University labs keep asking us for a robot that can drive in formation with others of its kind, so I'd like us to design one: a small wheeled indoor research robot with a sensor mast, 40 a year. Each robot has to find its neighbours all round by ultrasound, from half a metre to 6 m. Those sensors must sit at least 700 mm off the floor, so that kit on the deck doesn't mask them. It must also notice obstacles ahead, behind and beside it, from 0.15 to 4 m. A person or a camera should be able to pick out one robot across a dim lab.

It should turn on the spot, do 1.6 m/s, and carry 10 kg of lab equipment in the middle of its free deck. People will lean on that deck, so allow for 200 N. Give it a 12 V system and four hours on a charge at an average of 60 W. Keep it within 450 mm wide, 520 long and 1050 high, and under 22 kg so that one person can lift it. It carries a PC/104 computer (90 x 96 mm) and a bought wireless router. The labs' charging stations give 14 V at 3 A and have an infrared beacon. The robot backs on to two sockets on its centre line, 135 and 170 mm above the floor, which take 4 mm pins standing at least 25 mm clear of the rest of the tail.

Batteries must come out without tools, and a motor without opening the body. A hand stop must cut the drives, and releasing it must not start them again. We're a sheet-metal and machining shop with an electronics bench. Two people will build these with hand tools and a small press. At this volume you can have one small mould and no press tools.

## Design

Four hours at 60 W is 240 Wh, and that sets the batteries. The 10 kg on the deck and the 200 N lean set the structure. I budget 17 kg: 9 kg for the base with one battery, 5 kg for two more, and 3 kg for mast, head and router. Loaded, that makes 27 kg.

**Keeping the tail down**

Four driven wheels would scrub in every turn on the spot and spoil the odometry that formation driving needs. Two driven wheels with a caster at each end would put four rigid contacts on the floor, and a drive wheel could lift on an uneven patch. I choose two driven wheels and one tail caster. The price is that nothing stands ahead of the axle, so the robot must balance its own load.

The middle of the free deck is 85 mm ahead of the axle, so the payload pulls forward with 10 x 0.085 = 0.85 kg m. Three sealed lead batteries of 12 V, 9 Ah hold 324 Wh and weigh 7.5 kg, centred 140 mm behind the axle: 1.05 kg m. I estimate another 0.45 from body, mast and router. The robot therefore tips at about 1.5 / 0.085 = 18 kg. Lithium cells would weigh under 2 kg for the same four hours and give only about 0.25 kg m; with the 0.45 that is less than the payload's 0.85, and the nose would drop. Lead wins by its weight.

The batteries stand side by side in 66.5 mm lanes with 3 mm ribs between. They slide in from the tail over a 3 mm tray and come out by a strap. Sprung bronze leaves press on their tabs, so there are no plugs to undo. The tallest tab stands 100 mm above the tray and passes 1.5 mm under an insulating film.

The tray's underside is 79 mm off the floor. Stock castors with a 70 mm wheel stand 90 mm and more, so I buy only the wheel. The steel fork is ours, and it swivels on a thin 6805 bearing, in a housing flush with the tray's top.

**Wheels held at both ends**

To pull away at 0.8 m/s² with 2% rolling drag takes 27 x 0.8 + 5 = 27 N. On 165 mm wheels that is 27 x 0.0825 / 2 = 1.1 N m each. The bought 12 V gearmotors are rated at 1.5 N m and peak at 4.5; the couplings take 7. At 185 rpm the robot does 1.6 m/s.

The two motors lie in line across the body with their encoders 4 mm apart, so there is no room inboard for a second axle bearing. One 6 mm wide bearing can't hold a wheel upright alone. I therefore put the second bearing outside the wheel, in a strut hung from the deck. The tyre clears the strut by 2.5 mm.

I check the axle for someone leaning right over a wheel with the payload aboard: 27 x 9.81 / 2 + 200 = 332 N. The outer bearing takes 23 / 37.5 of that, 204 N, which bends the axle's 8.6 mm relief groove with 204 x 18.5 = 3800 N mm, or 60 MPa. 303 stainless takes about 240, still or in fatigue, and driving without the lean reverses 24, or some 72 at the groove's sharp corners. The nut's preload has yet to be added.

Bearings in two separate sheet-metal places won't line up by themselves. The outer cup floats 1 mm each way in slots until the axle has centred it, and is tightened last. An Oldham coupling keeps side load off the gearhead. Motor, mount and axle form one unit that goes through the side wall from outside.

The mount is milled from 6061, with its bore and bearing seat cut in one set-up. The hub is turned. The tyre takes the one mould I'm allowed, a two-part press mould for natural rubber.

**A body of flat panels**

At 40 a year I want no tooling in the body, so it is laser-cut 5052 bent on the brake: 1.5 mm for most panels, 2 mm for the door, and 3 mm for deck, tray, struts and mast box. A welded shell would distort and shut in the electronics. Screws into clinch nuts let every panel come off. For the lean, I take a 100 mm strip of deck across the 267 mm between the sides of the front sonar housing, on which the free deck rests: with the payload there too, (200 + 98) x 267 / 4 / 150 mm³ = 133 MPa, where 5052-H32 yields at 193.

Obstacles are found by sixteen 43 mm sonar discs in two identical faceted bands under the deck, front and rear. A ring on top would take the payload's space. The discs look out at 10, 30, 50 and 90 degrees to each side.

**A mast that is also the lamp**

A thin pole would carry the head, but it would need a separate beacon that kit could hide. I use an orange opal acrylic tube, 100 mm across with a 3 mm wall, lit from inside. The hardest push it can see is the one that tips the loaded robot: 27 x 9.81 x 0.17 = 45 N m about the floor, or about 30 at the tube's foot. That gives 1.4 MPa; acrylic breaks at about 70. Three radial screws release the top collar, so the head lifts off for a new lamp.

Transducers facing outward would leave seams between their beams. Instead each of three receivers looks up at a turned cone 20 mm above it, which brings in sound from all round. They stand on a 100 mm radius, 120 degrees apart, on a clear 6 mm acrylic platform. The transmitter has its own cone above them. A radio message gives the start time, so the delays give distance and bearing.

**Power, stop and docking**

Each battery has a 30 A fuse, and a 25 A main fuse opens first. A cut-off at 10.5 V protects the cells. The stop button drops relays that take the motors off their bridges and put them across 3.9 ohm; only a separate enable button restarts them.

The charging pins sit on a board on the battery door. Two rubber bumpers pass the charger's push to the door, and diodes keep the pins from being live. An aluminium bar with five bores narrows the view of the infrared detectors. The door's leads hang in a loop so that it can fall open. The head's cables and the router's supply rise through the deck under the mast box and leave through its side; the network cable goes out through the right wall.

**Building and servicing it**

Nuts and standoffs are pressed in first. Then come bulkhead, right wall, tray with caster and left wall, each wall with its drive unit; next floor, nose and sonar bands; then wheels, deck and struts. The batteries slide in and the door is hung; mast, bench-built head and router follow. To change a motor, strut and wheel come off, then four screws.

**Against the brief**

- Neighbours from 0.5 to 6 m: to be tested. The receivers' cone tips are 820 mm up (700 asked): met.
- Obstacles from 0.15 to 4 m: to be tested. Cover is thinnest between the discs at 50 and 90 degrees. At 50 kHz their 39 mm openings send 1.22 x 6.9 / 39 = 0.22 rad, or 12 degrees, each way, so some 15 there stay nearly blind: missed, until the facets are spaced evenly. Their angles have to be worked out, as the front and rear side discs stand 215 mm apart and must also cover the strip between them.
- Visible across a dim lab: to be tested.
- Turning on the spot: met, limited to 180 degrees a second.
- 1.6 m/s: met at 12 V on the motors' rating, with nothing to spare; towards the 10.5 V cut-off it has to be worked out from their curves.
- 10 kg payload: met while the loaded robot's centre of mass lies under (1.5 - 0.85) x 9.81 / (27 x 0.8) = 0.3 m, with braking held to 0.8 m/s². The load height that allows has to be worked out; tall ones are to be tested.
- 200 N lean: the deck is strong enough, but in the middle of the free deck the robot tips forward at about 175 N when empty and 75 N with its payload, and sooner at the front edge and, when empty, at the tail's edge. Missed there; it follows from standing on three wheels. A skid under the nose and under each tail corner of the tray, just clear of the floor, must stop the tip; their clearance has to be worked out, and they may foul sills.
- 12 V: met. Four hours at 60 W: not shown yet, to be tested. 324 Wh is the cells' slow-discharge figure, and four hours draw only about 80% of it: 324 x 0.8 = 259 Wh, for the 240 needed. That 8% rests on a rule of thumb, and ageing eats it: the cells' discharge table must settle whether bigger ones are needed. 7 Ah blocks of the same case size would give only 202 Wh.
- Size: 383 of 450 wide, 456 of 520 long over the pins, 936 of 1050 high: met.
- Mass: 17 kg estimated, to be weighed.
- Computer and router: both fit, on floor and deck.
- Docking: pins at 135 and 170 mm, 29 mm clear of the deck's edge (25 asked): met. Finding the beacon is to be tested. A full charge at 3 A takes over 9 hours. The diodes leave the cells less than 14 V, so the current tapers early and the true time, well above that, is to be tested.
- Batteries without tools: met. Motor from outside: met for the metalwork, to be tested for the leads. The supply leads end 111 mm inside the wall. To unplug them 20 mm outside it takes up to 125 mm of lead, and a direct run has about 60, so each has a spare loop that makes it 150 or more. The left encoder's lead needs 195 mm, where a direct run has about 115; its loop makes it over 230. I still have to prove that the motor comes through its hole with the leads beside it.
- Hand stop: met, but there is no friction brake. From full speed with a load I expect about 2 m of run-on, and it will creep on a slope. Wheel brakes find no room between encoders 4 mm apart or tyres 2.5 mm from their struts, and at the 0.8 m/s² that a load allows they would still leave 1.6² / (2 x 0.8) = 1.6 m. So the handbook must keep the robot to level floors and give the run-on, once measured, as the distance to keep clear. Whether the labs accept that is still to be asked.
- One mould: met. No press tools: met. The battery contacts' leaves fold on the brake too: the bends' 1.5 mm radius is three times the bronze's 0.5 mm, and the shortest leg is 12 mm. Their spring-back still needs trials.
- Hand tools and a small press: not shown; the press's force and its reach into bent panels have to be worked out.

Not yet in the model below:

- Holding up release: skids, evenly spaced sonar facets.

design.py (build123d, millimetres) builds the pieces and their assembly, and ends with product, the parts list, where each made piece names the folder of its shop programs. Part 1 of 3:

FILE: design.py
"""Two-wheel research robot with sonar rings, a lit mast and an ultrasonic positioning head.

The origin lies on the floor under the middle of the drive axle; the robot drives toward +y.
"""
from collections import defaultdict
from functools import cache
from itertools import accumulate
from math import cos, radians, sin, sqrt, tan

from build123d import *


X, Y, Z = Vector(1, 0, 0), Vector(0, 1, 0), Vector(0, 0, 1)
SIDES = (1, -1)  # right, left
BASE = (Align.CENTER, Align.CENTER, Align.MIN)
HANG = (Align.CENTER, Align.CENTER, Align.MAX)

# Sheet metal and fastenings
SHEET, PLATE, FORK_T, DOOR_T, LEAF_T = 1.5, 3, 2.5, 2, 0.5
BEND_R = {SHEET: 1.5, PLATE: 4, FORK_T: 2.5, LEAF_T: 1.5}
FLANGE, FLANGE_HOLE = 20, 11.5  # a flange's width, and its screw line from the outer face
CLEAR = {3: 3.4, 4: 4.5}
CLINCH_HOLE, WASHER = {3: 4.2, 4: 5.4}, (4.3, 9, 0.8)
STANDOFF_H, PCB = 8, 1.6
GROMMET_HOLE, BUSH_HOLE, SWITCH_HOLE = 20, 8.2, 12.2  # buttons and charge socket have M8 x 1 bushes, the main switch M12 x 0.75
LEAD_HOLE, GROMMET_LIP, TIE_W = 13, 2, 3.6  # the door's leads have a small grommet of their own
SEAM = 1  # between a flat panel and the facets bent round it
COUNTERSINK_D, COUNTERBORE_D, LEAD = {3: 6.8, 4: 9}, 8, 0.4  # for ISO 10642 heads, for M4 cap heads; the lead-in of a seat

# Body
HALF_W, BELLY, DECK_TOP = 135, 60, 235
INNER_W, DECK_UNDER = HALF_W - SHEET, DECK_TOP - PLATE
BODY_Y, APEX = -43.5, 211.5  # the body's middle, and from there to the tip of each sonar array
WALL_FRONT, TAIL_Y = 90, -219
WALL_TOP_FLANGE, WALL_FOOT_FLANGE = (-96, 9), (24, 58)
BULKHEAD_Y, BULKHEAD_FLANGE_X, BULKHEAD_FLANGE_Z = -47.5, 105, (108, 222)
FLOOR_Z, FLOOR_REAR = BELLY + SHEET, -43
TRAY_TOP, TRAY_FLANGE_Y, TRAY_FLANGE, TRAY_TAB_X = 82, (-170, -49), 27, (62, 94)
TRAY_UNDER, TRAY_SCREW_Z = TRAY_TOP - PLATE, 98
NOSE_LAP_Y, NOSE_TAB = 68, 30
PANEL_Y, PANEL_Z, PANEL_W, PANEL_H = -151, 121, 48, 116  # switch plate on the left flank
SWITCH_Z, JACK_Z, PANEL_T, SWITCH_BLADE = 150, 116, 1, 9

# Deck
DECK_REAR, DECK_FRONT = -257, 170
DECK_TAIL_CORNER, DECK_WAIST = (161, -176), (162, -92)
WING_X, WING_Y = 190, (-68, 60)
DECK_SLOT_AT, DECK_SLOT = (146, -102), (42, 14)  # one on each side
DECK_SLIT_AT, DECK_SLIT = (-95, 52), (48, 8)  # for the leads of what rides on the front deck
DECK_OPENING, DECK_OPENING_D = (0, -86), 30  # under the mast box
STOP_BUTTON, RESET_BUTTON, ENABLE_BUTTON = (76, 88), (91, 79), (93, 61)
CONSOLE_LEDS = [(104, 102), (110, 72), (108, 54)]
LOAD_Y = 85  # the middle of the free deck, ahead of the mast

# Sonar arrays: eight facets, each with one disc
SONAR_ANGLES = (10, 30, 50, 90)
FACET = INNER_W / sum(cos(radians(a)) for a in SONAR_ANGLES)
BAND_Z, SONAR_Z, SONAR_OPENING, SONAR_RIM = 184, 208, 39, 43
BAND_SEEN, BAND_END = 79.5, 55.5  # from the body's middle: where a band goes behind the wall, and ends
POST_AT, POST_AF = (105, 128.5), 8  # deck posts on the sonar shelves

# Drive: sizes along the axle count from the robot's middle
WHEEL_D, WHEEL_W, WHEEL_X = 165, 37, 166
AXLE_Z = WHEEL_D / 2
RIM_D, RIM_W, RIB_D, RIB_W, TYRE_CROWN = 92, 28, 84, 10, 14
TYRE_CORES, TYRE_CORE_D, TYRE_CORE_PCD, TYRE_CORE_DEPTH = 18, 12, 124, 27  # from the inner flank
DISH_D, HUB_FACE, HUB_BACK, HUB_BOSS_D = 78, 164, 147.5, 22
MOUNT_T, MOUNT_HALF, MOUNT_SPAN, MOUNT_CORNER = 6, 38, (-18.5, 43.5), 4  # the mount's flange lies on the outside of the wall
MOUNT_FACE, BARREL_D, BOSS_D, BOSS_END, PILOT_D = 114, 54, 36, 146, 22
RETAINERS, RETAINER_TAP, RETAINER_DRILL = [(0, s * 15) for s in SIDES], 7, 9  # two M3 screws, whose washers keep the 6901 in its seat
RETAINER_WASHER_D, RETAINER_WASHER_T, RETAINER_L = 9, 0.8, 6  # ISO 10673 type L
MOUNT_OUT = HALF_W + MOUNT_T
MOUNT_SCREWS = [(s * 31, y) for s in SIDES for y in (-8, 33)]
GEARHEAD_D, GEARHEAD_L, GEARHEAD_RISE, MOTOR_D, MOTOR_L, ENCODER_L = 51, 35, 12.5, 40, 61, 16
MOTOR_SCREWS = [(21 * cos(radians(a)), GEARHEAD_RISE + 21 * sin(radians(a))) for a in (0, 60, 120, 180)]
MOTOR_SEAT, PILOT_H = MOUNT_OUT - 4, 2  # under the counterbored heads; the gearhead's spigot
SHAFT_D, SHAFT_KEY, SHAFT_KEY_DEPTH, SHAFT_KEYWAY_TO = 10, 3, 1.8, 6.4  # DIN 6885 A 3 x 3 x 8 on both sides of the coupling
COUPLING_D, COUPLING_HUB, COUPLING_DISC, TONGUE, TONGUE_H = 20, 8, 6, 5, 2.4
SHAFT_END = MOUNT_FACE + PILOT_H + 0.5 + COUPLING_HUB
AXLE_START = SHAFT_END + COUPLING_DISC
AXLE_COLLAR, AXLE_COLLAR_D, AXLE_D, RELIEF_D = AXLE_START + COUPLING_HUB, 15, 12, 8.6
AXLE_SHOULDER, AXLE_THREAD, JOURNAL = 140, (163, 177), (177, 184)
KEY, KEY_L, KEY_AT, KEY_DEPTH, KEYWAY_TO = 4, 12, 154.5, 2.5, 7.8  # DIN 6885 A 4 x 4 x 12
KEYS = {"Key": (AXLE_D, KEY, KEY_L, KEY_DEPTH, KEY_AT),  # shaft, width, length, depth of the seat, middle
        "Coupling key": (SHAFT_D, SHAFT_KEY, COUPLING_HUB, SHAFT_KEY_DEPTH, AXLE_START + COUPLING_HUB / 2)}
STRUT_TOP_W, STRUT_END_R, STRUT_FLANGE = 70, 27, 30
CUP_D, CUP_START, CUP_PCD, CUP_FLOAT = 40, 176.5, 31, 1  # slots let the cup float so far each way, until the axle has centred it
BEARINGS = {"6901": (12, 15.8, 24, 6), "608": (8, 12.5, 22, 7), "6805": (25, 28.8, 37, 7)}  # bore, shoulder, outside, width
SEATS = {size: d - 0.015 for size, (_, _, d, _) in BEARINGS.items()}  # N7
JOURNALS = {size: bore + (-0.01 if size == "608" else 0.006) for size, (bore, *_) in BEARINGS.items()}  # k5; g6 in the 608, which slides off with its strut

# The wheel is bought. Stock castors of its size stand 90 and more high, so fork and swivel are made to fit under the batteries.
SWIVEL_Y, TRAIL, CASTER_D, CASTER_W = -172, 22, 70, 26
CASTER_RIM_D, CASTER_BOLT_D, CASTER_SLEEVE_D = 52, 6.2, 10
FORK_GAP, FORK_TOP, FORK_CROWN, FORK_END_R = 32, 73, (-17, 14), 10
SWIVEL_LIP, SWIVEL_WAY_D, STEM_SHOULDER_D, STEM_PILOT_D, STEM_PILOT_H, STEM_PCD = 1, 33, 28.5, 6, 2, 15
SWIVEL_TOP = TRAY_TOP - SWIVEL_LIP
SWIVEL_Z = SWIVEL_TOP - BEARINGS["6805"][3]
SWIVEL_FLANGE_D, SWIVEL_BOSS_D, SWIVEL_PCD = 62, 42, 54

# Battery bay for three 12 V 9 Ah blocks: case 65 x 151 x 94, and 97.5 to 100 over the 4.8 mm tabs, which lie on top
BATTERY, BATTERY_FRONT, LANE = (65, 151, 94), -64, 66.5
TERMINAL_X, TERMINAL_Y, TERMINAL_H = 22.5, (-8, -19), 100
BATTERY_PITCH = LANE + PLATE
RIB_Y, RIB_H, RIB_TABS, RIB_TAB_L, RIB_PLAY = (-211, -66), 12, (-200, -85), 10, 0.2
RIB_X = [s * BATTERY_PITCH / 2 for s in SIDES]
GUIDE, GUIDE_WALL, GUIDE_L, GUIDE_X, GUIDE_Y, GUIDE_HOLES = 15, 2, 114, BATTERY_PITCH + LANE / 2, -123, (-45, 45)
GUIDE_HOLE_X = 9
LINER_T, STRAP_W, STRAP_T, STRAP_STUCK, STRAP_TAIL = 0.5, 25, 0.5, 60, 50
LEAF_W, LEAF_SCREW_Z, LEAF_FOOT, LEAF_LIP = 12, 196, (5, -11), (7, 10)
LEAF_BEARS, LEAF_SET = -16.5, 3.5  # where a leaf bears on its tab, and how far the tallest battery lifts it

# Door and docking bar
DOOR_HALF, DOOR_Z = 105, (TRAY_TOP - 7, 182.5)
DOOR_FACE = TAIL_Y - DOOR_T
HINGE_X, HINGE_Y, HINGE_Z, HINGE_W, HINGE_HOLES = 78, DOOR_FACE - 3, TRAY_TOP - 11.5, 30, (-8, 8)
HINGE_SCREW_Z = (HINGE_Z - 10, HINGE_Z + 13)  # on the tray, on the door
LATCH_X, LATCH_Z, LATCH_THROW, LATCH_EARS = -62, 173, 6, (-11, 11)
THUMB_W, THUMB_T, THUMB_OUT = 14, 2.5, 29  # the latch's thumb piece reaches out from under the sonar band
PAD, PAD_Z = (190, 10, 6), 97
BLOCK, BLOCK_X, BLOCK_Z, BLOCK_HOLES = (12, 8, 36), 88, 162, (-10, 10)
BAR, BAR_Z, BAR_GAP, BAR_WINDOWS, BAR_WINDOW_D, BAR_SCREW_X = (240, 20, 8), 152, 8, (-97, -35, 0, 35, 97), 8, 114
BUMPER_X, BUMPER_D = 16, 12  # behind the docking board, beside the pins
PIN_D, PIN_L, PIN_THREAD, PIN_RISE = 4, 62, 11, (18, -17)

# Mast
MAST_Y, MAST_D, MAST_WALL, MAST_L = -70, 100, 3, 355
BOX, BOX_FOOT, BOX_SCREW_OUT = (130, 112, 80), 17, 11.5
BOX_TOP = DECK_TOP + BOX[2]
COLLAR_D, SOCKET_D, SOCKET_DEPTH, COLLAR_FLOOR, COLLAR_PCD = 107, 100.8, 20, 4, 76
TOP_COLLAR_H, TOP_COLLAR_WEB, RADIAL_SCREW_IN = 42, 6, 10
TUBE_Z = BOX_TOP + COLLAR_FLOOR
TOP_COLLAR_Z = TUBE_Z + MAST_L - SOCKET_DEPTH
TOP_PLATE, TOP_PLATE_T, TOP_PLATE_SCREW = 140, 6, 62
TOP_PLATE_Z = TOP_COLLAR_Z + TOP_COLLAR_H
LAMP_D, LAMP_L, HOLDER_H, HOLDER_EARS, LAMP_WAY_D = 26, 280, 28, (-22, 22), 12

# Head: heights count from the platform's top
PLATFORM_D, PLATFORM_T = 290, 6
HEAD_Z = TOP_PLATE_Z + TOP_PLATE_T + PLATFORM_T
STATIONS = [(100 * cos(radians(a)), 100 * sin(radians(a))) for a in (0, 120, 240)]
RECEIVER_Z, RECEIVER_POSTS, SHORT_POST = 88, [(34, 36), (-24, 33), (34, -16)], 50
SENDER_Z, SENDER_POSTS, TALL_POST = 178, [(-16, -30), (39, -30)], 130
RODS, ROD_TOP = [(s * 15, s * 15) for s in SIDES], 55
TRANSDUCER_D, TRANSDUCER_H, TRANSDUCER_PROUD, TRANSDUCER_PADS, CONE_GAP = 16, 12, 2, (13, -3), 20
CONE_TIP, CONE_POINT = PCB + TRANSDUCER_PROUD + CONE_GAP, 0.4
RECEIVER_CONE = dict(d=52, rim=3, base=35, depth=18, hollow=1, hole=3.2)
SENDER_CONE = dict(d=72, rim=5, base=70, depth=21, hollow=3, hole=3)
FILTER_DROP, FILTER_HEADERS = 20, [(-31, 10, 90), (-10, 24, 0)]
STACK_AT, STACK_GAP, STACK_ROWS, STACK_PINS, STACK_FOOT = (4, 20), 14, (-19, 19), 20, 8
STACK_END = 2.54 * (STACK_PINS - 1) / 2  # the end pins are ground
HEADER_PIN, HEADER_SOCKET, HEADER_GRIP, HEADER_TAIL = 0.64, 8.5, 5, 1.4  # a pin, a socket's height, how deep they mate, what stands out of the solder
STACK_POSTS = [(x, y) for x in (-47, 51) for y in (-15, 51)]
RIBBON_PLUGS = {"J1": (60, 18, 90), "J2": (-8, 50, 0), "J3": (25, -13, 0), "J4": (2, -13, 0)}
RECEIVER_PLUG, SENDER_PLUG, PLUG_H = (33, 10, 90), (38, 2, 90), 13.5
RADIO_AT, AERIAL_AT, AERIAL_TURN, AERIAL_L = (-8, -1), (-31, -8), 200, 125

# Router
ROUTER_Y, ROUTER_T, ROUTER_FOOT_H = -167, 30, 12
ROUTER_BACK, ROUTER_H, ROUTER_NOSE = 48, 148, [(-98, 148), (-120, 80), (-85, 0)]
ROUTER_AERIALS, ROUTER_AERIAL_L, ROUTER_AERIAL_LEAN = [(2, -12, 140), (9, 8, 152), (49, 8, 138)], 88, -4

# Circuit boards: outline (x0, y0, x1, y1), screw holes, and connectors as (x, y, angle)
BOARDS = {
    "Contact board": dict(size=(-123, -30, 99, 30), holes=[(-104, -24), (-104, 6)] + [(x, y) for x in (*RIB_X, BATTERY_PITCH) for y in (-24, 24)] + [(-BATTERY_PITCH, 24)],
                          plugs={"J1": (-115.5, -20, 0), "J2": (-117, -6, 90), "J3": (-117, 5, 90)}),
    "Power board": dict(size=(-85, -45, 85, 45), holes=[(s * 78, y) for s in SIDES for y in (-38, 38)] + [(0, -26), (-22, 38)],
                        plugs={"J1": (75, 18, 90), "J2": (48, -37, 0), "J3": (-40, -37, 0), "J4": (0, -38, 0), "J5": (-79, -14, 90),
                               "J6": (-62, 39, 0), "J7": (-50, 39, 0), "J8": (-38, 39, 0), "J9": (-79, 14, 90), "J10": (-79, 25, 90)}),
    "Controller board": dict(size=(-50, -40, 50, 40), holes=[(s * 45, y) for s in SIDES for y in (-35, 35)],
                             plugs={"J1": (0, -33, 0), "J2": (-29, -34, 0), "J3": (29, -34, 0), "J4": (43, -14, 90), "J5": (43, 12, 90),
                                    "J6": (-44, -12, 90), "J7": (14, 34, 0), "J8": (-44, 10, 90)}),
    "Sonar board": dict(size=(-55, -68, 55, 25), holes=[(s * 50, y) for s in SIDES for y in (-61, 10)],
                        plugs={"J9": (33, -54, 0), **{f"J{k + 1}": (10.5 * (3.5 - k), 19, 0) for k in range(8)}}),
    "Docking board": dict(size=(-118, -34, 118, 11), holes=[(s * x, 0) for s in SIDES for x in (BLOCK_X, BAR_SCREW_X)],
                          plugs={"J1": (-109, -27, 0), "J2": (-108, -16, 0)}),
    "Head controller board": dict(size=(-52, -20, 66, 56), holes=STACK_POSTS, plugs={"J5": (53, -5.5, 90)}),
    "Head supply board": dict(size=(-36, -23, 48, 23), holes=[], plugs={"J1": (42, 0, 90)}),
    "Head serial board": dict(size=(-36, -23, 36, 23), holes=[], plugs={"J1": (31, 0, 90)}),
    "Radio board": dict(size=(-36, -23, 36, 23), holes=[], plugs={}),
    "Receiver board": dict(size=(-36, -22, 40, 42), holes=RECEIVER_POSTS + RODS, plugs={}),
    "Filter board": dict(size=(-46, -10, 0, 29), holes=[], plugs={}),
    "Transmitter board": dict(size=(-33, -36, 45, 22), holes=SENDER_POSTS + RODS, plugs={}),
    "Pendant board": dict(size=(-17, -14, 17, 14), holes=[], plugs={"J1": (8, 9, 0)}),
}
RANGER, RANGER_AT, RANGER_ROWS = (56, 45), (-15, -40), {9: (25, 0), 3: (-25, 14)}  # the sonar's bought ranging module and its pins
DOCK_LEDS, DOCK_LED_Y = (-96, -37, 10, 31, 53, 74, 96), -29
DOCK_TAB = (24, 25)  # the docking board's middle rises to carry the upper pin
CONTACT_NOTCH = (-99, 13)  # the contact board's corner keeps clear of a grommet
COMPUTER_HOLES = [(-42.9, 40), (-42.9, -40), (42.9, 36.2), (42.9, -37.5)]  # PC/104: the wider pair lies beside the bus connector
COMPUTER_H, PORT_H = 18.2, 10
PORTS = {name: (15 * k, -36) for k, name in enumerate(("supply", "network", "head", "spare", "controller"), -2)}


# ---------------------------------------------------------------- frames and screw patterns

def facing(point, way, across=None):
    """A place whose z axis points along way."""
    return Plane(origin=point, z_dir=way, x_dir=across).location


def spots(frame, points, z=0):
    return [frame * Pos(p[0], p[1], z) for p in points]


def behind(places, depth):
    """The same places on the far face, looking the other way."""
    return [p * Pos(0, 0, -depth) * Rot(180, 0, 0) for p in places]


def lifted(places, height):
    return [p * Pos(0, 0, height) for p in places]


def circle_of(diameter, count, start=0):
    return [(diameter / 2 * cos(radians(a)), diameter / 2 * sin(radians(a))) for a in range(start, start + 360, 360 // count)]


def facet_corners(inset=0.0):
    """The corners of a sonar array from its right end to its left, about the body's middle."""
    corner, right = Vector(0, APEX), []
    for before, after in zip((-SONAR_ANGLES[0], *SONAR_ANGLES), SONAR_ANGLES):
        middle = radians(before + after) / 2
        right.append(corner - Vector(sin(middle), cos(middle)) * (inset / cos(radians(after - before) / 2)))
        corner += Vector(cos(radians(after)), -sin(radians(after))) * FACET
    return [(p.X, p.Y) for p in right[::-1]] + [(-p.X, p.Y) for p in right[1:]]


def facet_frames():
    """The middle of each facet at the floor's level, looking out, from right to left."""
    corners = facet_corners()
    line = [Vector(p) for p in [(INNER_W, corners[0][1] - FACET), *corners, (-INNER_W, corners[0][1] - FACET)]]
    return [facing((a + b) / 2, (b - a).cross(Z), b - a) for a, b in zip(line, line[1:])]


FRONT_ARRAY, REAR_ARRAY = Pos(0, BODY_Y), Pos(0, BODY_Y) * Rot(0, 0, 180)
ARRAYS = (REAR_ARRAY, FRONT_ARRAY)
DISCS = [Pos(0, 0, SONAR_Z) * f for f in facet_frames()]
DRIVES = {s: facing((0, 0, AXLE_Z), s * X, s * Y) for s in SIDES}
AXLES = {s: at * Rot(0, 0, 90) for s, at in DRIVES.items()}  # a quarter turn from the gearmotors' shafts, as the couplings have it
STRUTS = {1: Location(), -1: Rot(0, 0, 180)}
WALL_CORNER, WALL_SLANT = Vector(HALF_W, BODY_Y - facet_corners(-SHEET)[0][1]), X.rotate(Axis.Z, SONAR_ANGLES[2])
WALL_TIP = WALL_CORNER - WALL_SLANT * ((WALL_CORNER.Y - TAIL_Y - 5) / WALL_SLANT.Y)
SWIVEL = Pos(0, SWIVEL_Y)
CASTER_AXLE = facing((0, SWIVEL_Y + TRAIL, CASTER_D / 2), X, Y)
MAST, HEAD = Pos(0, MAST_Y), Pos(0, MAST_Y, HEAD_Z)
ON_DECK = Pos(0, 0, DECK_TOP)
GUIDES = [Pos(GUIDE_X, GUIDE_Y, TRAY_TOP), Pos(-GUIDE_X, GUIDE_Y, TRAY_TOP) * Rot(0, 0, 180), Pos(0, BATTERY_FRONT, TRAY_TOP) * Rot(0, 0, 90)]
CONTACT_AT = facing((0, BULKHEAD_Y + SHEET - STANDOFF_H, 172), -Y, X)
POWER_AT = facing((0, BULKHEAD_Y + STANDOFF_H, 176), Y, -X)
CONTROLLER_AT, COMPUTER_AT = Pos(54, 72, FLOOR_Z + STANDOFF_H), Pos(-54, 74, FLOOR_Z + STANDOFF_H)
SONAR_BOARD_AT = Pos(0, 125, BAND_Z + STANDOFF_H)
DOCK_AT = facing((0, DOOR_FACE - BLOCK[1], BAR_Z), -Y, X)
PENDANT_AT = facing((124, MAST_Y, 605), -Y, X)
ROUTER_AT = Pos(0, ROUTER_Y, DECK_TOP + ROUTER_FOOT_H)


def on_wall(side, y, z):
    return facing((side * HALF_W, y, z), side * X, side * Y)


def on_tail(x, z, y=DOOR_FACE):
    return facing((x, y, z), -Y, X)


# Each screw's place lies under its head, with z toward the driver.
BULKHEAD_SCREWS = {s: [on_wall(s, BULKHEAD_Y + SHEET - FLANGE_HOLE, z) for z in (120, 209)] for s in SIDES}
TRAY_SCREWS = {s: [on_wall(s, y, TRAY_SCREW_Z) for y in (PANEL_Y, -64)] for s in SIDES}
NOSE_SCREWS = {s: [on_wall(s, 80, z) for z in (122, 170)] for s in SIDES}  # clear of the tyres
MOUNT_WALL_SCREWS = {s: spots(DRIVES[s], MOUNT_SCREWS, MOUNT_OUT) for s in SIDES}
BAND_SCREWS = [on_wall(s, (BAND_SEEN + BAND_END) / 2, z) for s in SIDES for z in (199, 220)]  # about the body's middle
PANEL_SCREW = on_wall(-1, PANEL_Y, 171)
NOSE_TABS = [f * Pos(0, 0, -FLANGE_HOLE) for f in facet_frames()[3:5]]
FLOOR_SCREWS = {"wall": [facing((s * (HALF_W - FLANGE_HOLE), sum(WALL_FOOT_FLANGE) / 2, BELLY), -Z) for s in SIDES],
                "bulkhead": [facing((s * 80, BULKHEAD_Y + FLANGE_HOLE, BELLY), -Z) for s in SIDES],
                "nose": [facing(t.position + (0, BODY_Y, BELLY), -Z) for t in NOSE_TABS]}
DECK_SCREWS = {1: spots(ON_DECK, [(HALF_W - FLANGE_HOLE, y) for y in (-84, -3)]),
               -1: spots(ON_DECK, [(FLANGE_HOLE - HALF_W, y) for y in (-84, -3)]),
               "bulkhead": spots(ON_DECK, [(s * 92, BULKHEAD_Y + SHEET - FLANGE_HOLE) for s in SIDES]),
               "posts": [p for a in ARRAYS for p in spots(a, [(s * POST_AT[0], POST_AT[1]) for s in SIDES], DECK_TOP)]}
STRUT_SCREWS = spots(ON_DECK, [(WING_X - 21, s * 22) for s in SIDES])
CUP_SCREWS = circle_of(CUP_PCD, 3, 90)
GUIDE_SCREWS = [p for g in GUIDES for p in spots(g, [(GUIDE_HOLE_X, y) for y in GUIDE_HOLES], GUIDE_WALL)]
SWIVEL_SCREWS = spots(SWIVEL, circle_of(SWIVEL_PCD, 4, 45), TRAY_TOP)
HINGE_SCREWS = [[on_tail(s * HINGE_X + x, z, DOOR_FACE - SHEET) for s in SIDES for x in HINGE_HOLES] for z in HINGE_SCREW_Z]
LATCH_SCREWS = [on_tail(LATCH_X + x, LATCH_Z, DOOR_FACE - SHEET) for x in LATCH_EARS]
BLOCK_SCREWS = [facing((s * BLOCK_X, TAIL_Y, BLOCK_Z + BLOCK_HOLES[1]), Y) for s in SIDES]
BOX_SCREWS = spots(MAST, [(s * 45, t * (BOX[1] / 2 + BOX_SCREW_OUT)) for s in SIDES for t in SIDES], DECK_TOP + PLATE)
COLLAR_SCREWS = circle_of(COLLAR_PCD, 4, 45)
RADIAL_WAYS = [Vector(p).normalized() for p in circle_of(COLLAR_D, 3, 90)]
PLATFORM_SCREWS = [(s * TOP_PLATE_SCREW, t * TOP_PLATE_SCREW) for s in SIDES for t in SIDES]
HEAD_POSTS = [(a + x, b + y) for a, b in STATIONS for x, y in RECEIVER_POSTS]
TAIL_WAY = (WALL_CORNER + WALL_TIP) / 2
GROMMETS = {"bulkhead": [facing((s * 108, BULKHEAD_Y + SHEET, 201), Y) for s in SIDES], "box": [facing((BOX[0] / 2, MAST_Y + 25, 285), X)],
            1: [on_wall(1, -80, 205)], -1: [facing((-TAIL_WAY.X, TAIL_WAY.Y, 104), (-WALL_SLANT.Y, -WALL_SLANT.X, 0))]}


def board_holes(name, frame):
    return spots(frame, BOARDS[name]["holes"])


# ---------------------------------------------------------------- features

def bent_strip(points, t):
    """The section of a bent sheet: one face follows the points, and the metal lies to its left."""
    points = [Vector(p) for p in points]
    ways = [(b - a).normalized() for a, b in zip(points, points[1:])]
    with BuildSketch() as section:
        with BuildLine():
            ends = []
            for offset in (0, t):
                last = first = points[0] + Z.cross(ways[0]) * offset
                for corner, a, b in zip(points[1:], ways, ways[1:]):
                    turn = 1 if a.cross(b).Z > 0 else -1
                    radius = BEND_R[t] + (t if turn > 0 else 0)
                    setback = radius * tan(radians(a.get_angle(b)) / 2)
                    start, end = corner - a * setback + Z.cross(a) * offset, corner + b * setback + Z.cross(b) * offset
                    if (start - last).length > 1e-6:
                        Line(last, start)
                    TangentArc(start, end, tangent=a)
                    last = end
                ends.append((first, points[-1] + Z.cross(ways[-1]) * offset))
                Line(last, ends[-1][1])
            for a, b in zip(*ends):
                Line(a, b)
        make_face()
    return section.sketch


def flange(middle, length, out, rise, width, t=SHEET, relief=True):
    """Bends a flange off a sheet. middle lies on the outer corner; the sheet runs toward out, the flange toward rise."""
    plane, zone = Plane(origin=middle, x_dir=out, z_dir=out.cross(rise)), BEND_R[t] + t
    with Locations(plane.location * Pos(-zone, 0)):
        Box(2 * zone, 2 * t + 0.2, length + 2 * t * relief, align=(Align.MIN, Align.CENTER, Align.CENTER), mode=Mode.SUBTRACT)
    if relief:
        with Locations(*[plane.location * Pos(-zone, 0, s * (length + t) / 2) * Rot(90, 0, 0) for s in SIDES]):
            Cylinder(t / 2, 2 * t + 0.2, mode=Mode.SUBTRACT)
    extrude(plane * bent_strip([(-zone, 0), (0, 0), (0, width)], t), amount=length / 2, both=True)


def holes(d, places, depth=8):
    with Locations(*places):
        Cylinder(d / 2, 2 * depth, mode=Mode.SUBTRACT)


def slots(d, length, places, depth=8):
    """Slotted holes along the y of each place."""
    for place in places:
        with BuildSketch(Plane(place)) as slot:
            SlotOverall(length, d, rotation=90)
        extrude(slot.sketch, amount=depth, both=True, mode=Mode.SUBTRACT)


def key_outline(shaft, width, length, depth, middle):
    """A parallel key's outline, on the floor of its seat."""
    with BuildSketch(Plane(origin=(0, shaft / 2 - depth, middle), x_dir=Z, z_dir=Y)) as shape:
        SlotOverall(length, width)
    return shape.sketch


def block(x, y, z, mode=Mode.ADD):
    """A box between the given bounds."""
    with Locations((sum(x) / 2, sum(y) / 2, sum(z) / 2)):
        Box(*(abs(b - a) for a, b in (x, y, z)), mode=mode)


def rod(d, z0, z1, at=(0, 0), mode=Mode.ADD):
    with Locations((*at, min(z0, z1))):
        Cylinder(d / 2, abs(z1 - z0), align=BASE, mode=mode)


def outline(points, radius=0):
    with BuildSketch() as shape:
        Polygon(*points, align=None)
        if radius:
            fillet(shape.vertices(), radius)
    return shape.sketch


def turned(profile):
    """Revolves a profile of (radius, z) points about the z axis."""
    revolve(Plane.XZ * outline(profile), Axis.Z)


def bearing_seat(size, floor, mouth):
    """The profile of a seat from its floor to the lead-in at its mouth."""
    r = SEATS[size] / 2
    return [(r, floor), (r, mouth + (LEAD if floor > mouth else -LEAD)), (r + LEAD, mouth)]


def hexagon(across_flats):
    with BuildSketch() as shape:
        RegularPolygon(across_flats / 2, 6, major_radius=False)
    return shape.sketch


# ---------------------------------------------------------------- body

def side_wall(side):
    with BuildPart() as wall:
        extrude(Plane.XY.offset(BELLY) * bent_strip([WALL_TIP, WALL_CORNER, (HALF_W, WALL_FRONT)], SHEET), amount=DECK_UNDER - BELLY, dir=Z)
        for s in SIDES:  # the sonar bands show through notches at both ends
            block((0, 200), (BODY_Y + s * BAND_SEEN, s * 300), (BAND_Z, 300), Mode.SUBTRACT)
        for (y0, y1), z, out in ((WALL_TOP_FLANGE, DECK_UNDER, Z), (WALL_FOOT_FLANGE, BELLY, -Z)):
            flange((HALF_W, (y0 + y1) / 2, z), y1 - y0, out, -X, FLANGE)
        band_screws = [p for a in ARRAYS for b in BAND_SCREWS if (p := a * b).position.X > 0]
        holes(CLEAR[4], BULKHEAD_SCREWS[1] + TRAY_SCREWS[1] + NOSE_SCREWS[1] + band_screws + FLOOR_SCREWS["wall"][:1])
        holes(CLINCH_HOLE[4], DECK_SCREWS[1] + lifted(MOUNT_WALL_SCREWS[1], -MOUNT_T))
        holes(BARREL_D + 0.4, [on_wall(1, 0, AXLE_Z + GEARHEAD_RISE)])  # the gearmotor passes through
        if side < 0:
            mirror(about=Plane.YZ, mode=Mode.REPLACE)
            holes(CLINCH_HOLE[4], [PANEL_SCREW])
            panel_openings()
        holes(GROMMET_HOLE if side > 0 else LEAD_HOLE, GROMMETS[side], 3)
    return wall.part


def panel_openings():
    holes(SWITCH_HOLE, [on_wall(-1, PANEL_Y, SWITCH_Z)])
    holes(BUSH_HOLE, [on_wall(-1, PANEL_Y, JACK_Z)])


def make_right_wall():
    return side_wall(1)


def make_left_wall():
    return side_wall(-1)


def make_switch_plate():
    with BuildPart() as plate:
        with BuildSketch(Plane(on_wall(-1, PANEL_Y, PANEL_Z))):
            RectangleRounded(PANEL_W, PANEL_H, 4)
        extrude(amount=PANEL_T)
        holes(CLEAR[4], [PANEL_SCREW, TRAY_SCREWS[-1][0]])
        panel_openings()
    return plate.part


def make_bulkhead():
    zone, (z0, z1), front = BEND_R[SHEET] + SHEET, BULKHEAD_FLANGE_Z, BULKHEAD_Y + SHEET
    with BuildPart() as bulkhead:
        block((-BULKHEAD_FLANGE_X, BULKHEAD_FLANGE_X), (BULKHEAD_Y, front), (BELLY + zone, DECK_UNDER - zone))
        block((zone - INNER_W, INNER_W - zone), (BULKHEAD_Y, front), (BELLY + zone, z1))
        flange((0, front, DECK_UNDER), 2 * BULKHEAD_FLANGE_X, Z, -Y, FLANGE, relief=False)
        flange((0, BULKHEAD_Y, BELLY), 2 * BULKHEAD_FLANGE_X, -Z, Y, FLANGE, relief=False)
        for s in SIDES:
            flange((s * INNER_W, front, (z0 + z1) / 2), z1 - z0, s * X, -Y, FLANGE, relief=False)
            holes(CLINCH_HOLE[4], BULKHEAD_SCREWS[s])
        holes(CLINCH_HOLE[4], DECK_SCREWS["bulkhead"])
        holes(CLEAR[4], FLOOR_SCREWS["bulkhead"])
        holes(CLINCH_HOLE[3], board_holes("Contact board", CONTACT_AT) + board_holes("Power board", POWER_AT), 10)
        holes(GROMMET_HOLE, GROMMETS["bulkhead"])
    return bulkhead.part


def make_floor():
    nose = [(x, y + BODY_Y) for x, y in facet_corners(SHEET + SEAM)]
    with BuildPart() as floor:
        extrude(Plane.XY.offset(FLOOR_Z) * outline([(nose[0][0], FLOOR_REAR), *nose, (nose[-1][0], FLOOR_REAR)], 3), amount=SHEET, dir=Z)
        for tab in facet_frames()[3:5]:  # room for the bends of the nose's tabs
            with Locations(FRONT_ARRAY * Pos(0, 0, FLOOR_Z) * tab):
                Box(NOSE_TAB + 2, 10, 7, mode=Mode.SUBTRACT)
        for s in SIDES:  # and for those of the walls
            block((s * (HALF_W - 3.5), s * HALF_W), (WALL_FOOT_FLANGE[0] - 1, WALL_FOOT_FLANGE[1] + 1), (BELLY, 70), Mode.SUBTRACT)
        holes(CLINCH_HOLE[4], [p for row in FLOOR_SCREWS.values() for p in row])
        holes(CLINCH_HOLE[3], board_holes("Controller board", CONTROLLER_AT) + spots(COMPUTER_AT, COMPUTER_HOLES), 10)
    return floor.part


def make_nose():
    corners = [(x, y + BODY_Y) for x, y in facet_corners()]
    with BuildPart() as nose:
        extrude(Plane.XY.offset(BELLY) * bent_strip([(INNER_W, NOSE_LAP_Y), *corners, (-INNER_W, NOSE_LAP_Y)], SHEET), amount=BAND_Z - SEAM / 2 - BELLY, dir=Z)
        for tab in facet_frames()[3:5]:
            flange(tab.position + (0, BODY_Y, BELLY), NOSE_TAB, -Z, -Plane(tab).z_dir, FLANGE)
        holes(CLINCH_HOLE[4], NOSE_SCREWS[1] + NOSE_SCREWS[-1])
        holes(CLEAR[4], FLOOR_SCREWS["nose"])
        for s in SIDES:  # air slots for the computer
            with BuildSketch(Plane(FRONT_ARRAY * Pos(0, 0, 120) * facet_frames()[1 if s > 0 else 6])):
                with GridLocations(1, 8, 1, 6):
                    SlotOverall(30, 3)
            extrude(amount=-SHEET, mode=Mode.SUBTRACT)
    return nose.part


def make_tray():  # carries the batteries and the caster
    zone, (y0, y1), (x0, x1) = BEND_R[PLATE] + PLATE, TRAY_FLANGE_Y, TRAY_TAB_X
    right = [(x1, TAIL_Y + zone), (INNER_W - zone, y0), (INNER_W - zone, y1)]
    with BuildPart() as tray:
        extrude(Plane.XY.offset(TRAY_TOP) * outline(right + [(-x, y) for x, y in right[::-1]]), amount=PLATE, dir=-Z)
        for s in SIDES:
            flange((s * INNER_W, (y0 + y1) / 2, TRAY_UNDER), y1 - y0, s * X, Z, TRAY_FLANGE, PLATE, relief=False)
            flange((s * (x0 + x1) / 2, TAIL_Y, TRAY_TOP), x1 - x0, -Y, -Z, TRAY_FLANGE, PLATE, relief=False)
            holes(CLINCH_HOLE[4], TRAY_SCREWS[s])
        holes(CLINCH_HOLE[3], GUIDE_SCREWS + HINGE_SCREWS[0])
        holes(SWIVEL_BOSS_D + 0.4, [SWIVEL * Pos(0, 0, TRAY_TOP)])
        with Locations(*SWIVEL_SCREWS):
            CounterSinkHole(CLEAR[3] / 2, COUNTERSINK_D[3] / 2, 2 * PLATE, counter_sink_angle=90)  # ISO 10642 M3
        with Locations(*[(x, y, TRAY_TOP) for x in RIB_X for y in RIB_TABS]):
            Box(PLATE + RIB_PLAY, RIB_TAB_L + RIB_PLAY, 4 * PLATE, mode=Mode.SUBTRACT)
    return tray.part


def make_lane_rib():  # keeps each battery in line with its contacts; its tabs stand in the tray
    (y0, y1), half = RIB_Y, RIB_TAB_L / 2
    tabs = [p for y in RIB_TABS for p in ((y - half, 0), (y - half, -PLATE), (y + half, -PLATE), (y + half, 0))]
    with BuildPart() as rib:
        extrude(Plane.YZ * outline([(y0, 0), *tabs, (y1, 0), (y1, RIB_H), (y0 + 2 * RIB_H, RIB_H), (y0, PLATE)]), amount=PLATE / 2, both=True)
    return rib.part


CONTACTS = [(k * BATTERY_PITCH + s * TERMINAL_X, LEAF_SCREW_Z - CONTACT_AT.position.Z) for k in (-1, 0, 1) for s in SIDES]
LEAF_REACH = CONTACT_AT.position.Y - PCB - BATTERY_FRONT - LEAF_BEARS


def make_spring_contact():  # reaches over a battery and presses down on its tab, with 3 to 8 N
    knee = Vector(TRAY_TOP + TERMINAL_H - LEAF_SCREW_Z - 0.4, LEAF_REACH)
    with BuildPart() as contact:
        extrude(Plane.YZ * bent_strip([knee + LEAF_LIP, knee, (LEAF_FOOT[1], 0), (LEAF_FOOT[0], 0)], LEAF_T), amount=LEAF_W / 2, both=True)
        holes(3.2, [Location()], 2)
    return contact.part


def make_battery_guide():  # 15 x 15 x 2 angle
    with BuildPart() as guide:
        section = [(0, 0), (GUIDE, 0), (GUIDE, GUIDE_WALL), (GUIDE_WALL, GUIDE_WALL), (GUIDE_WALL, GUIDE), (0, GUIDE)]
        extrude(Plane.XZ * outline(section), amount=GUIDE_L / 2, both=True)
        holes(CLEAR[3], [Pos(GUIDE_HOLE_X, y) for y in GUIDE_HOLES])
    return guide.part


def make_sonar_band():
    with BuildPart() as band:
        path = [(INNER_W, BAND_END), *facet_corners(), (-INNER_W, BAND_END)]
        extrude(Plane.XY.offset(BAND_Z) * bent_strip(path, SHEET), amount=DECK_UNDER - BAND_Z, dir=Z)
        holes(SONAR_OPENING, DISCS, 3)
        holes(CLEAR[4], BAND_SCREWS)
    return band.part


KEEPER, KEEPER_AT = (13, 5), (-LATCH_X, BODY_Y - DOOR_FACE + 2.2)


def make_sonar_shelf():  # closes a band from below and carries its board
    corners, edge = facet_corners(SHEET + SEAM), INNER_W - SHEET
    with BuildPart() as shelf:
        extrude(Plane.XY.offset(BAND_Z) * outline([(corners[0][0], BAND_END), *corners, (corners[-1][0], BAND_END)]), amount=SHEET, dir=Z)
        for s in SIDES:
            flange((s * edge, (BAND_SEEN + BAND_END) / 2, BAND_Z), BAND_SEEN - BAND_END, s * X, Z, 44)
        holes(CLINCH_HOLE[4], BAND_SCREWS)
        holes(CLEAR[4], [Pos(s * POST_AT[0], POST_AT[1], BAND_Z) for s in SIDES])
        holes(CLINCH_HOLE[3], board_holes("Sonar board", SONAR_BOARD_AT), 10)
        with Locations((*KEEPER_AT, BAND_Z)):  # the door's pad presses the bolt against the keeper's outer edge
            Box(*KEEPER, 10, mode=Mode.SUBTRACT)
    return shelf.part


def make_shelf_liner():  # insulates the rear shelf and band from the batteries' tabs as they pass
    corners = facet_corners()[1:-1]
    with BuildPart() as liner:
        with BuildSketch(Plane.XY.offset(BAND_Z)):
            Polygon((corners[0][0], BAND_END), *corners, (corners[-1][0], BAND_END), align=None)
            with Locations(KEEPER_AT):
                RectangleRounded(KEEPER[0] + 2, KEEPER[1] + 2, 1, mode=Mode.SUBTRACT)
        extrude(amount=LINER_T, dir=-Z)
    return liner.part


POST_L, POST_TAP = DECK_UNDER - BAND_Z - SHEET, 10


def make_deck_post():
    with BuildPart() as post:
        extrude(hexagon(POST_AF), amount=POST_L)
        for end, way in ((0, 1), (POST_L, -1)):
            rod(4, end, end + way * POST_TAP, mode=Mode.SUBTRACT)
            rod(3.3, end, end + way * (POST_TAP + 3), mode=Mode.SUBTRACT)
    return post.part


def make_deck():
    (tx, ty), (wx, wy), (y0, y1) = DECK_TAIL_CORNER, DECK_WAIST, WING_Y
    with BuildPart() as deck:
        with BuildSketch(Plane.XY.offset(DECK_UNDER)) as shape:
            with BuildLine():
                ThreePointArc((-tx, ty), (0, DECK_REAR), (tx, ty))
                ThreePointArc((WING_X, y1), (0, DECK_FRONT), (-WING_X, y1))
                for s in SIDES:
                    Polyline((s * tx, ty), (s * wx, wy), (s * WING_X, y0), (s * WING_X, y1))
            make_face()
            fillet(shape.vertices(), 10)
            with Locations(*[(s * DECK_SLOT_AT[0], DECK_SLOT_AT[1]) for s in SIDES]):
                SlotOverall(*DECK_SLOT, rotation=90, mode=Mode.SUBTRACT)
            with Locations(DECK_SLIT_AT):
                SlotOverall(*DECK_SLIT, rotation=90, mode=Mode.SUBTRACT)
        extrude(amount=PLATE, dir=Z)
        holes(CLEAR[4], [p for row in DECK_SCREWS.values() for p in row])
        slots(CLEAR[4], CLEAR[4] + 2 * CUP_FLOAT, [s * p for s in STRUTS.values() for p in STRUT_SCREWS])
        holes(CLINCH_HOLE[4], BOX_SCREWS)
        holes(DECK_OPENING_D, spots(ON_DECK, [DECK_OPENING]))
        holes(BUSH_HOLE, spots(ON_DECK, [STOP_BUTTON, RESET_BUTTON, ENABLE_BUTTON]))
        holes(3.2, spots(ON_DECK, CONSOLE_LEDS))
    return deck.part


# ---------------------------------------------------------------- drive

def make_motor_mount():  # one bore centres the gearhead, holds the coupling and seats the axle's bearing
    y0, y1 = MOUNT_SPAN
    with BuildPart() as mount:
        with BuildSketch(Plane.XY.offset(HALF_W)):
            with Locations((0, (y0 + y1) / 2)):
                RectangleRounded(2 * MOUNT_HALF, y1 - y0, MOUNT_CORNER)
        extrude(amount=MOUNT_T)
        rod(BARREL_D, MOUNT_FACE, HALF_W, (0, GEARHEAD_RISE))
        rod(BOSS_D, MOUNT_OUT, BOSS_END)
        rod(PILOT_D, MOUNT_FACE, BOSS_END, mode=Mode.SUBTRACT)
        rod(SEATS["6901"], AXLE_SHOULDER, BOSS_END, mode=Mode.SUBTRACT)
        chamfer(mount.edges().group_by(Axis.Z)[-1] + mount.edges().group_by(Axis.Z)[0], LEAD)
        holes(CLEAR[4], spots(Location(), MOUNT_SCREWS + MOTOR_SCREWS, MOUNT_OUT), MOUNT_OUT - MOUNT_FACE)
        for spot in MOTOR_SCREWS:
            rod(COUNTERBORE_D, MOTOR_SEAT, MOUNT_OUT, spot, Mode.SUBTRACT)
        for spot in RETAINERS:
            rod(3, BOSS_END - RETAINER_TAP, BOSS_END, spot, Mode.SUBTRACT)
            rod(2.5, BOSS_END - RETAINER_DRILL, BOSS_END, spot, Mode.SUBTRACT)
    return mount.part


AXLE_STUB = [(SHAFT_D / 2 - 0.4, AXLE_START), (SHAFT_D / 2 - 0.01, AXLE_START + 0.4), (SHAFT_D / 2 - 0.01, AXLE_COLLAR), (AXLE_COLLAR_D / 2, AXLE_COLLAR)]
AXLE_PROFILE = [(AXLE_COLLAR_D / 2, AXLE_SHOULDER),
                (JOURNALS["6901"] / 2, AXLE_SHOULDER), (JOURNALS["6901"] / 2, BOSS_END + 0.5), (AXLE_D / 2 - 0.01, BOSS_END + 0.7), (AXLE_D / 2 - 0.01, AXLE_THREAD[0] - 1.5),
                (AXLE_D / 2 - 0.5, AXLE_THREAD[0] - 1), (RELIEF_D / 2, AXLE_THREAD[0] - 1), (RELIEF_D / 2, AXLE_THREAD[0] + 1), (5, AXLE_THREAD[0] + 1),
                (5, AXLE_THREAD[1] - 0.6), (4.4, AXLE_THREAD[1]), (JOURNALS["608"] / 2, JOURNAL[0]),
                (JOURNALS["608"] / 2, JOURNAL[1] - 0.5), (JOURNALS["608"] / 2 - 0.5, JOURNAL[1])]


def make_axle():
    with BuildPart() as axle:
        turned([(0, AXLE_START), *AXLE_STUB, *AXLE_PROFILE, (0, JOURNAL[1])])
        for key in KEYS.values():
            extrude(key_outline(*key), amount=KEY, mode=Mode.SUBTRACT)
    return axle.part


def ring_profile(bore, d, length):
    return [(bore / 2, 0), (d / 2, 0), (d / 2, length), (bore / 2, length)]


WHEEL_SPACER = (12.1, 15.5, HUB_BACK - BOSS_END)


def ring(bore, d, length):
    with BuildPart() as part:
        turned(ring_profile(bore, d, length))
    return part.part


def make_wheel_spacer():
    return ring(*WHEEL_SPACER)


def grooved_rim(d, width, rib_d, rib_w, middle):
    """The seat of a tyre, with a groove for its rib, from the lower face up."""
    lower = [(d / 2, -width / 2), (d / 2, -rib_w / 2), (rib_d / 2, -rib_w / 2)]
    return [(r, middle + z) for r, z in lower + [(r, -z) for r, z in lower[::-1]]]


HUB_PROFILE = [(AXLE_D / 2, HUB_BACK + 0.5), (AXLE_D / 2 + 0.5, HUB_BACK), (HUB_BOSS_D / 2, HUB_BACK), (HUB_BOSS_D / 2, WHEEL_X - RIM_W / 2),
               *grooved_rim(RIM_D, RIM_W, RIB_D, RIB_W, WHEEL_X), (DISH_D / 2 + 3, WHEEL_X + RIM_W / 2), (DISH_D / 2 - 3, HUB_FACE), (AXLE_D / 2, HUB_FACE)]


def make_wheel_hub():
    with BuildPart() as hub:
        turned(HUB_PROFILE)
        block((0, KEYWAY_TO), (-KEY / 2, KEY / 2), (HUB_BACK, HUB_FACE), Mode.SUBTRACT)  # DIN 6885 keyway
    return hub.part


def tyre_section(d, width, crown, rim):
    """A solid tyre: from its seat the flanks swell to the full width and round into the crown."""
    rim_d, rim_w = rim[:2]
    swell = rim_d / 2 + 2 * (width - rim_w) / 2
    flanks = [(swell, width / 2), (d / 2, width / 2), (d / 2, -width / 2), (swell, -width / 2)]
    with BuildSketch() as section:
        Polygon(*grooved_rim(*rim, 0), *flanks, align=None)
        fillet(section.vertices().group_by(Axis.X)[-1], crown)
        fillet(section.vertices().filter_by_position(Axis.X, swell - 0.1, swell + 0.1), crown)
    return section.sketch


def make_tyre():
    with BuildPart() as tyre:
        revolve(Plane.XZ * tyre_section(WHEEL_D, WHEEL_W, TYRE_CROWN, (RIM_D, RIM_W, RIB_D, RIB_W)), Axis.Z)
        with Locations(*spots(Location(), circle_of(TYRE_CORE_PCD, TYRE_CORES), -WHEEL_W / 2)):
            Cone(TYRE_CORE_D / 2, TYRE_CORE_D / 2 - 0.5, TYRE_CORE_DEPTH, align=BASE, mode=Mode.SUBTRACT)
    return tyre.part


def make_strut():
    zone, leg = BEND_R[PLATE] + PLATE, Plane.YZ.offset(WING_X - PLATE)
    with BuildPart() as strut:
        with BuildSketch(leg):
            with BuildLine():
                end = CenterArc((0, AXLE_Z), STRUT_END_R, 180, 180)
                Polyline(end @ 1, (STRUT_TOP_W / 2, DECK_UNDER - 30), (STRUT_TOP_W / 2, DECK_UNDER - zone),
                         (-STRUT_TOP_W / 2, DECK_UNDER - zone), (-STRUT_TOP_W / 2, DECK_UNDER - 30), end @ 0)
            make_face()
        extrude(amount=PLATE, dir=X)
        flange((WING_X, 0, DECK_UNDER), STRUT_TOP_W, Z, -X, STRUT_FLANGE, PLATE, relief=False)
        holes(CLINCH_HOLE[4], STRUT_SCREWS)
        slots(CLEAR[3], CLEAR[3] + 2 * CUP_FLOAT, spots(DRIVES[1], CUP_SCREWS, WING_X))
    return strut.part


CUP_END = WING_X - PLATE
CUP_PROFILE = [(9, CUP_END), (9, JOURNAL[1]), *bearing_seat("608", JOURNAL[1], CUP_START), (CUP_D / 2 - 0.5, CUP_START), (CUP_D / 2, CUP_START + 0.5), (CUP_D / 2, CUP_END)]


def make_bearing_cup():  # seat of a 608 bearing
    with BuildPart() as cup:
        turned(CUP_PROFILE)
        holes(3, spots(Location(), CUP_SCREWS, CUP_END), 12)
    return cup.part


# ---------------------------------------------------------------- caster

# The housing stands flush in the tray. The robot's weight presses both rings of the bearing home: one on the housing's lip, one on the stem's shoulder.
SWIVEL_BORE = [(SWIVEL_WAY_D / 2, TRAY_TOP), (SWIVEL_WAY_D / 2, SWIVEL_TOP), *bearing_seat("6805", SWIVEL_TOP, SWIVEL_Z)]
SWIVEL_PROFILE = [*SWIVEL_BORE, (SWIVEL_FLANGE_D / 2, SWIVEL_Z), (SWIVEL_FLANGE_D / 2, TRAY_UNDER), (SWIVEL_BOSS_D / 2, TRAY_UNDER), (SWIVEL_BOSS_D / 2, TRAY_TOP)]
STEM_FOOT, STEM_R = FORK_TOP - STEM_PILOT_H, JOURNALS["6805"] / 2
STEM_PILOT = [(STEM_PILOT_D / 2 - LEAD, STEM_FOOT), (STEM_PILOT_D / 2, STEM_FOOT + LEAD), (STEM_PILOT_D / 2, FORK_TOP), (STEM_SHOULDER_D / 2, FORK_TOP)]
STEM_JOURNAL = [(STEM_SHOULDER_D / 2, SWIVEL_Z), (STEM_R, SWIVEL_Z), (STEM_R, SWIVEL_TOP - LEAD), (STEM_R - LEAD, SWIVEL_TOP)]
STEM_SCREWS = circle_of(STEM_PCD, 3, 30)


def make_swivel_housing():  # seat of a 6805 bearing
    with BuildPart() as housing:
        turned(SWIVEL_PROFILE)
        holes(3, [SWIVEL.inverse() * p for p in SWIVEL_SCREWS], 10)
    return housing.part


def make_swivel_stem():
    with BuildPart() as stem:
        turned([(0, STEM_FOOT), *STEM_PILOT, *STEM_JOURNAL, (0, SWIVEL_TOP)])
        holes(3, spots(Location(), STEM_SCREWS, FORK_TOP), 14)
    return stem.part

def make_caster_fork():
    half, (y0, y1), axle_z = FORK_GAP / 2 + FORK_T, FORK_CROWN, CASTER_D / 2
    with BuildPart() as fork:
        extrude(Plane.XZ * bent_strip([(half, 0), (half, FORK_TOP), (-half, FORK_TOP), (-half, 0)], FORK_T), amount=50, both=True)
        with BuildSketch(Plane.YZ):
            with BuildLine():
                end = CenterArc((TRAIL, axle_z), FORK_END_R, 220, 160)
                Polyline(end @ 1, (y1, FORK_TOP - 12), (y1, FORK_TOP), (y0, FORK_TOP), (y0, FORK_TOP - 12), end @ 0)
            make_face()
        extrude(amount=half, both=True, mode=Mode.INTERSECT)
        holes(CLEAR[3], spots(Location(), STEM_SCREWS, FORK_TOP))
        holes(STEM_PILOT_D + 0.2, [Pos(0, 0, FORK_TOP)])
        holes(CASTER_BOLT_D, [facing((0, TRAIL, axle_z), X)], 30)
    return fork.part


# ---------------------------------------------------------------- door and docking bar

def make_door():
    with BuildPart() as door:
        with BuildSketch(Plane(on_tail(0, sum(DOOR_Z) / 2))):
            RectangleRounded(2 * DOOR_HALF, DOOR_Z[1] - DOOR_Z[0], 2)
        extrude(amount=-DOOR_T)
        holes(CLINCH_HOLE[3], HINGE_SCREWS[1] + LATCH_SCREWS)
        holes(CLEAR[3], BLOCK_SCREWS)
    return door.part


def make_door_pad():  # soft open-cell foam, 20 kPa as squeezed: 12 N on each battery, and 9 N at the latch
    with BuildPart() as pad:
        with BuildSketch():
            RectangleRounded(*PAD[:2], 4)
        extrude(amount=PAD[2])
    return pad.part


def make_bar_block():
    with BuildPart() as hanger:
        Box(*BLOCK)
        holes(3, [facing((0, 0, z), Y) for z in BLOCK_HOLES])
    return hanger.part


def make_docking_bar():  # its bores narrow the view of the infrared detectors behind them
    with BuildPart() as bar:
        Box(*BAR, align=BASE)
        holes(BAR_WINDOW_D, [Pos(x, 0) for x in BAR_WINDOWS], 10)
        holes(CLEAR[3], [Pos(s * BAR_SCREW_X, 0) for s in SIDES], 10)
    return bar.part


def make_charging_pin():
    with BuildPart() as pin:
        Cylinder(PIN_D / 2, PIN_L, align=BASE)
        chamfer(pin.edges().filter_by(GeomType.CIRCLE), 0.4)
    return pin.part


# ---------------------------------------------------------------- mast

def make_mast_box():
    w, l, h = BOX
    zone = BEND_R[PLATE] + PLATE
    with BuildPart() as box:
        hat = [(l / 2 + BOX_FOOT, DECK_TOP + PLATE), (l / 2, DECK_TOP + PLATE), (l / 2, BOX_TOP)]
        extrude(Plane.YZ * bent_strip(hat + [(-y, z) for y, z in hat[::-1]], PLATE), amount=w / 2 - zone, both=True)
        for s in SIDES:
            flange((s * w / 2, 0, BOX_TOP), l - 2 * zone, s * X, -Z, h - SEAM, PLATE, relief=False)
        holes(CLEAR[4], [MAST.inverse() * p for p in BOX_SCREWS], PLATE)
        holes(CLINCH_HOLE[4], spots(Location(), COLLAR_SCREWS, BOX_TOP))
        holes(LAMP_WAY_D + 4, [Pos(0, 0, BOX_TOP)])
        holes(GROMMET_HOLE, [MAST.inverse() * p for p in GROMMETS["box"]])
    return box.part


def radial_screws(z):
    return [facing(way * COLLAR_D / 2 + Z * z, way) for way in RADIAL_WAYS]


FOOT_COLLAR_H = COLLAR_FLOOR + SOCKET_DEPTH
FOOT_COLLAR_PROFILE = [(LAMP_WAY_D / 2, 0), (COLLAR_D / 2, 0), (COLLAR_D / 2, FOOT_COLLAR_H - 1), (COLLAR_D / 2 - 1, FOOT_COLLAR_H), (SOCKET_D / 2 + 0.5, FOOT_COLLAR_H),
                       (SOCKET_D / 2, FOOT_COLLAR_H - 0.5), (SOCKET_D / 2, COLLAR_FLOOR), (LAMP_WAY_D / 2, COLLAR_FLOOR)]
TOP_COLLAR_PROFILE = [(SOCKET_D / 2, 0.5), (SOCKET_D / 2 + 0.5, 0), (COLLAR_D / 2 - 1, 0), (COLLAR_D / 2, 1), (COLLAR_D / 2, TOP_COLLAR_H), (30, TOP_COLLAR_H),
                      (30, TOP_COLLAR_H - TOP_COLLAR_WEB), (MAST_D / 2 - MAST_WALL, TOP_COLLAR_H - TOP_COLLAR_WEB), (MAST_D / 2 - MAST_WALL, SOCKET_DEPTH), (SOCKET_D / 2, SOCKET_DEPTH)]


def make_foot_collar():
    with BuildPart() as collar:
        turned(FOOT_COLLAR_PROFILE)
        holes(CLEAR[4], spots(Location(), COLLAR_SCREWS))
        holes(3, [Pos(x, 0) for x in HOLDER_EARS])
    return collar.part


def make_top_collar():
    with BuildPart() as collar:
        turned(TOP_COLLAR_PROFILE)
        holes(4, spots(Location(), COLLAR_SCREWS, TOP_COLLAR_H))
        holes(3, radial_screws(SOCKET_DEPTH - RADIAL_SCREW_IN), 5)
    return collar.part


def make_mast_tube():
    with BuildPart() as tube:
        turned(ring_profile(MAST_D - 2 * MAST_WALL, MAST_D, MAST_L))
        holes(3.2, radial_screws(MAST_L - RADIAL_SCREW_IN))
    return tube.part


def make_top_plate():
    with BuildPart() as plate:
        with BuildSketch():
            RectangleRounded(TOP_PLATE, TOP_PLATE, 2)
        extrude(amount=TOP_PLATE_T)
        with Locations(*spots(Location(), COLLAR_SCREWS, TOP_PLATE_T)):
            CounterSinkHole(CLEAR[4] / 2, COUNTERSINK_D[4] / 2, counter_sink_angle=90)  # ISO 10642 M4
        holes(CLEAR[4], spots(Location(), PLATFORM_SCREWS))
    return plate.part


# ---------------------------------------------------------------- head

def make_platform():
    with BuildPart() as platform:
        Cylinder(PLATFORM_D / 2, PLATFORM_T, align=HANG)
        holes(3, spots(Location(), HEAD_POSTS + SENDER_POSTS + STACK_POSTS))
        holes(CLEAR[4], spots(Location(), PLATFORM_SCREWS))
    return platform.part


def cone_flank(size):
    """A reflector's hollow flank from its tip upward, in radius and height."""
    tip, top = Vector(CONE_POINT, 0), Vector(size["base"] / 2, size["depth"])
    return Edge.make_three_point_arc(tip, (tip + top) / 2 + Z.cross(top - tip).normalized() * size["hollow"], top)


def reflector(size):
    r, depth, top = size["d"] / 2, size["depth"], size["depth"] + size["rim"]
    with BuildPart() as cone:
        with BuildSketch(Plane.XZ):
            with BuildLine():
                add(flank := cone_flank(size))
                Polyline(flank @ 1, (r - 0.5, depth), (r, depth + 0.5), (r, top), (0, top), (0, 0), flank @ 0)
            make_face()
        revolve(axis=Axis.Z)
        holes(size["hole"], spots(Location(), RODS), 40)
    return cone.part


def make_receiver_cone():
    return reflector(RECEIVER_CONE)


def make_transmitter_cone():
    return reflector(SENDER_CONE)


# ---------------------------------------------------------------- circuit boards

def board_outline(name):
    x0, y0, x1, y1 = BOARDS[name]["size"]
    half, top = DOCK_TAB[0] / 2, DOCK_TAB[1]
    tab = [(half, y1), (half, top), (-half, top), (-half, y1)] if name == "Docking board" else []
    corner = [(CONTACT_NOTCH[0], y1), CONTACT_NOTCH, (x0, CONTACT_NOTCH[1])] if name == "Contact board" else [(x0, y1)]
    return outline([(x0, y0), (x1, y0), (x1, y1), *tab, *corner], 1)
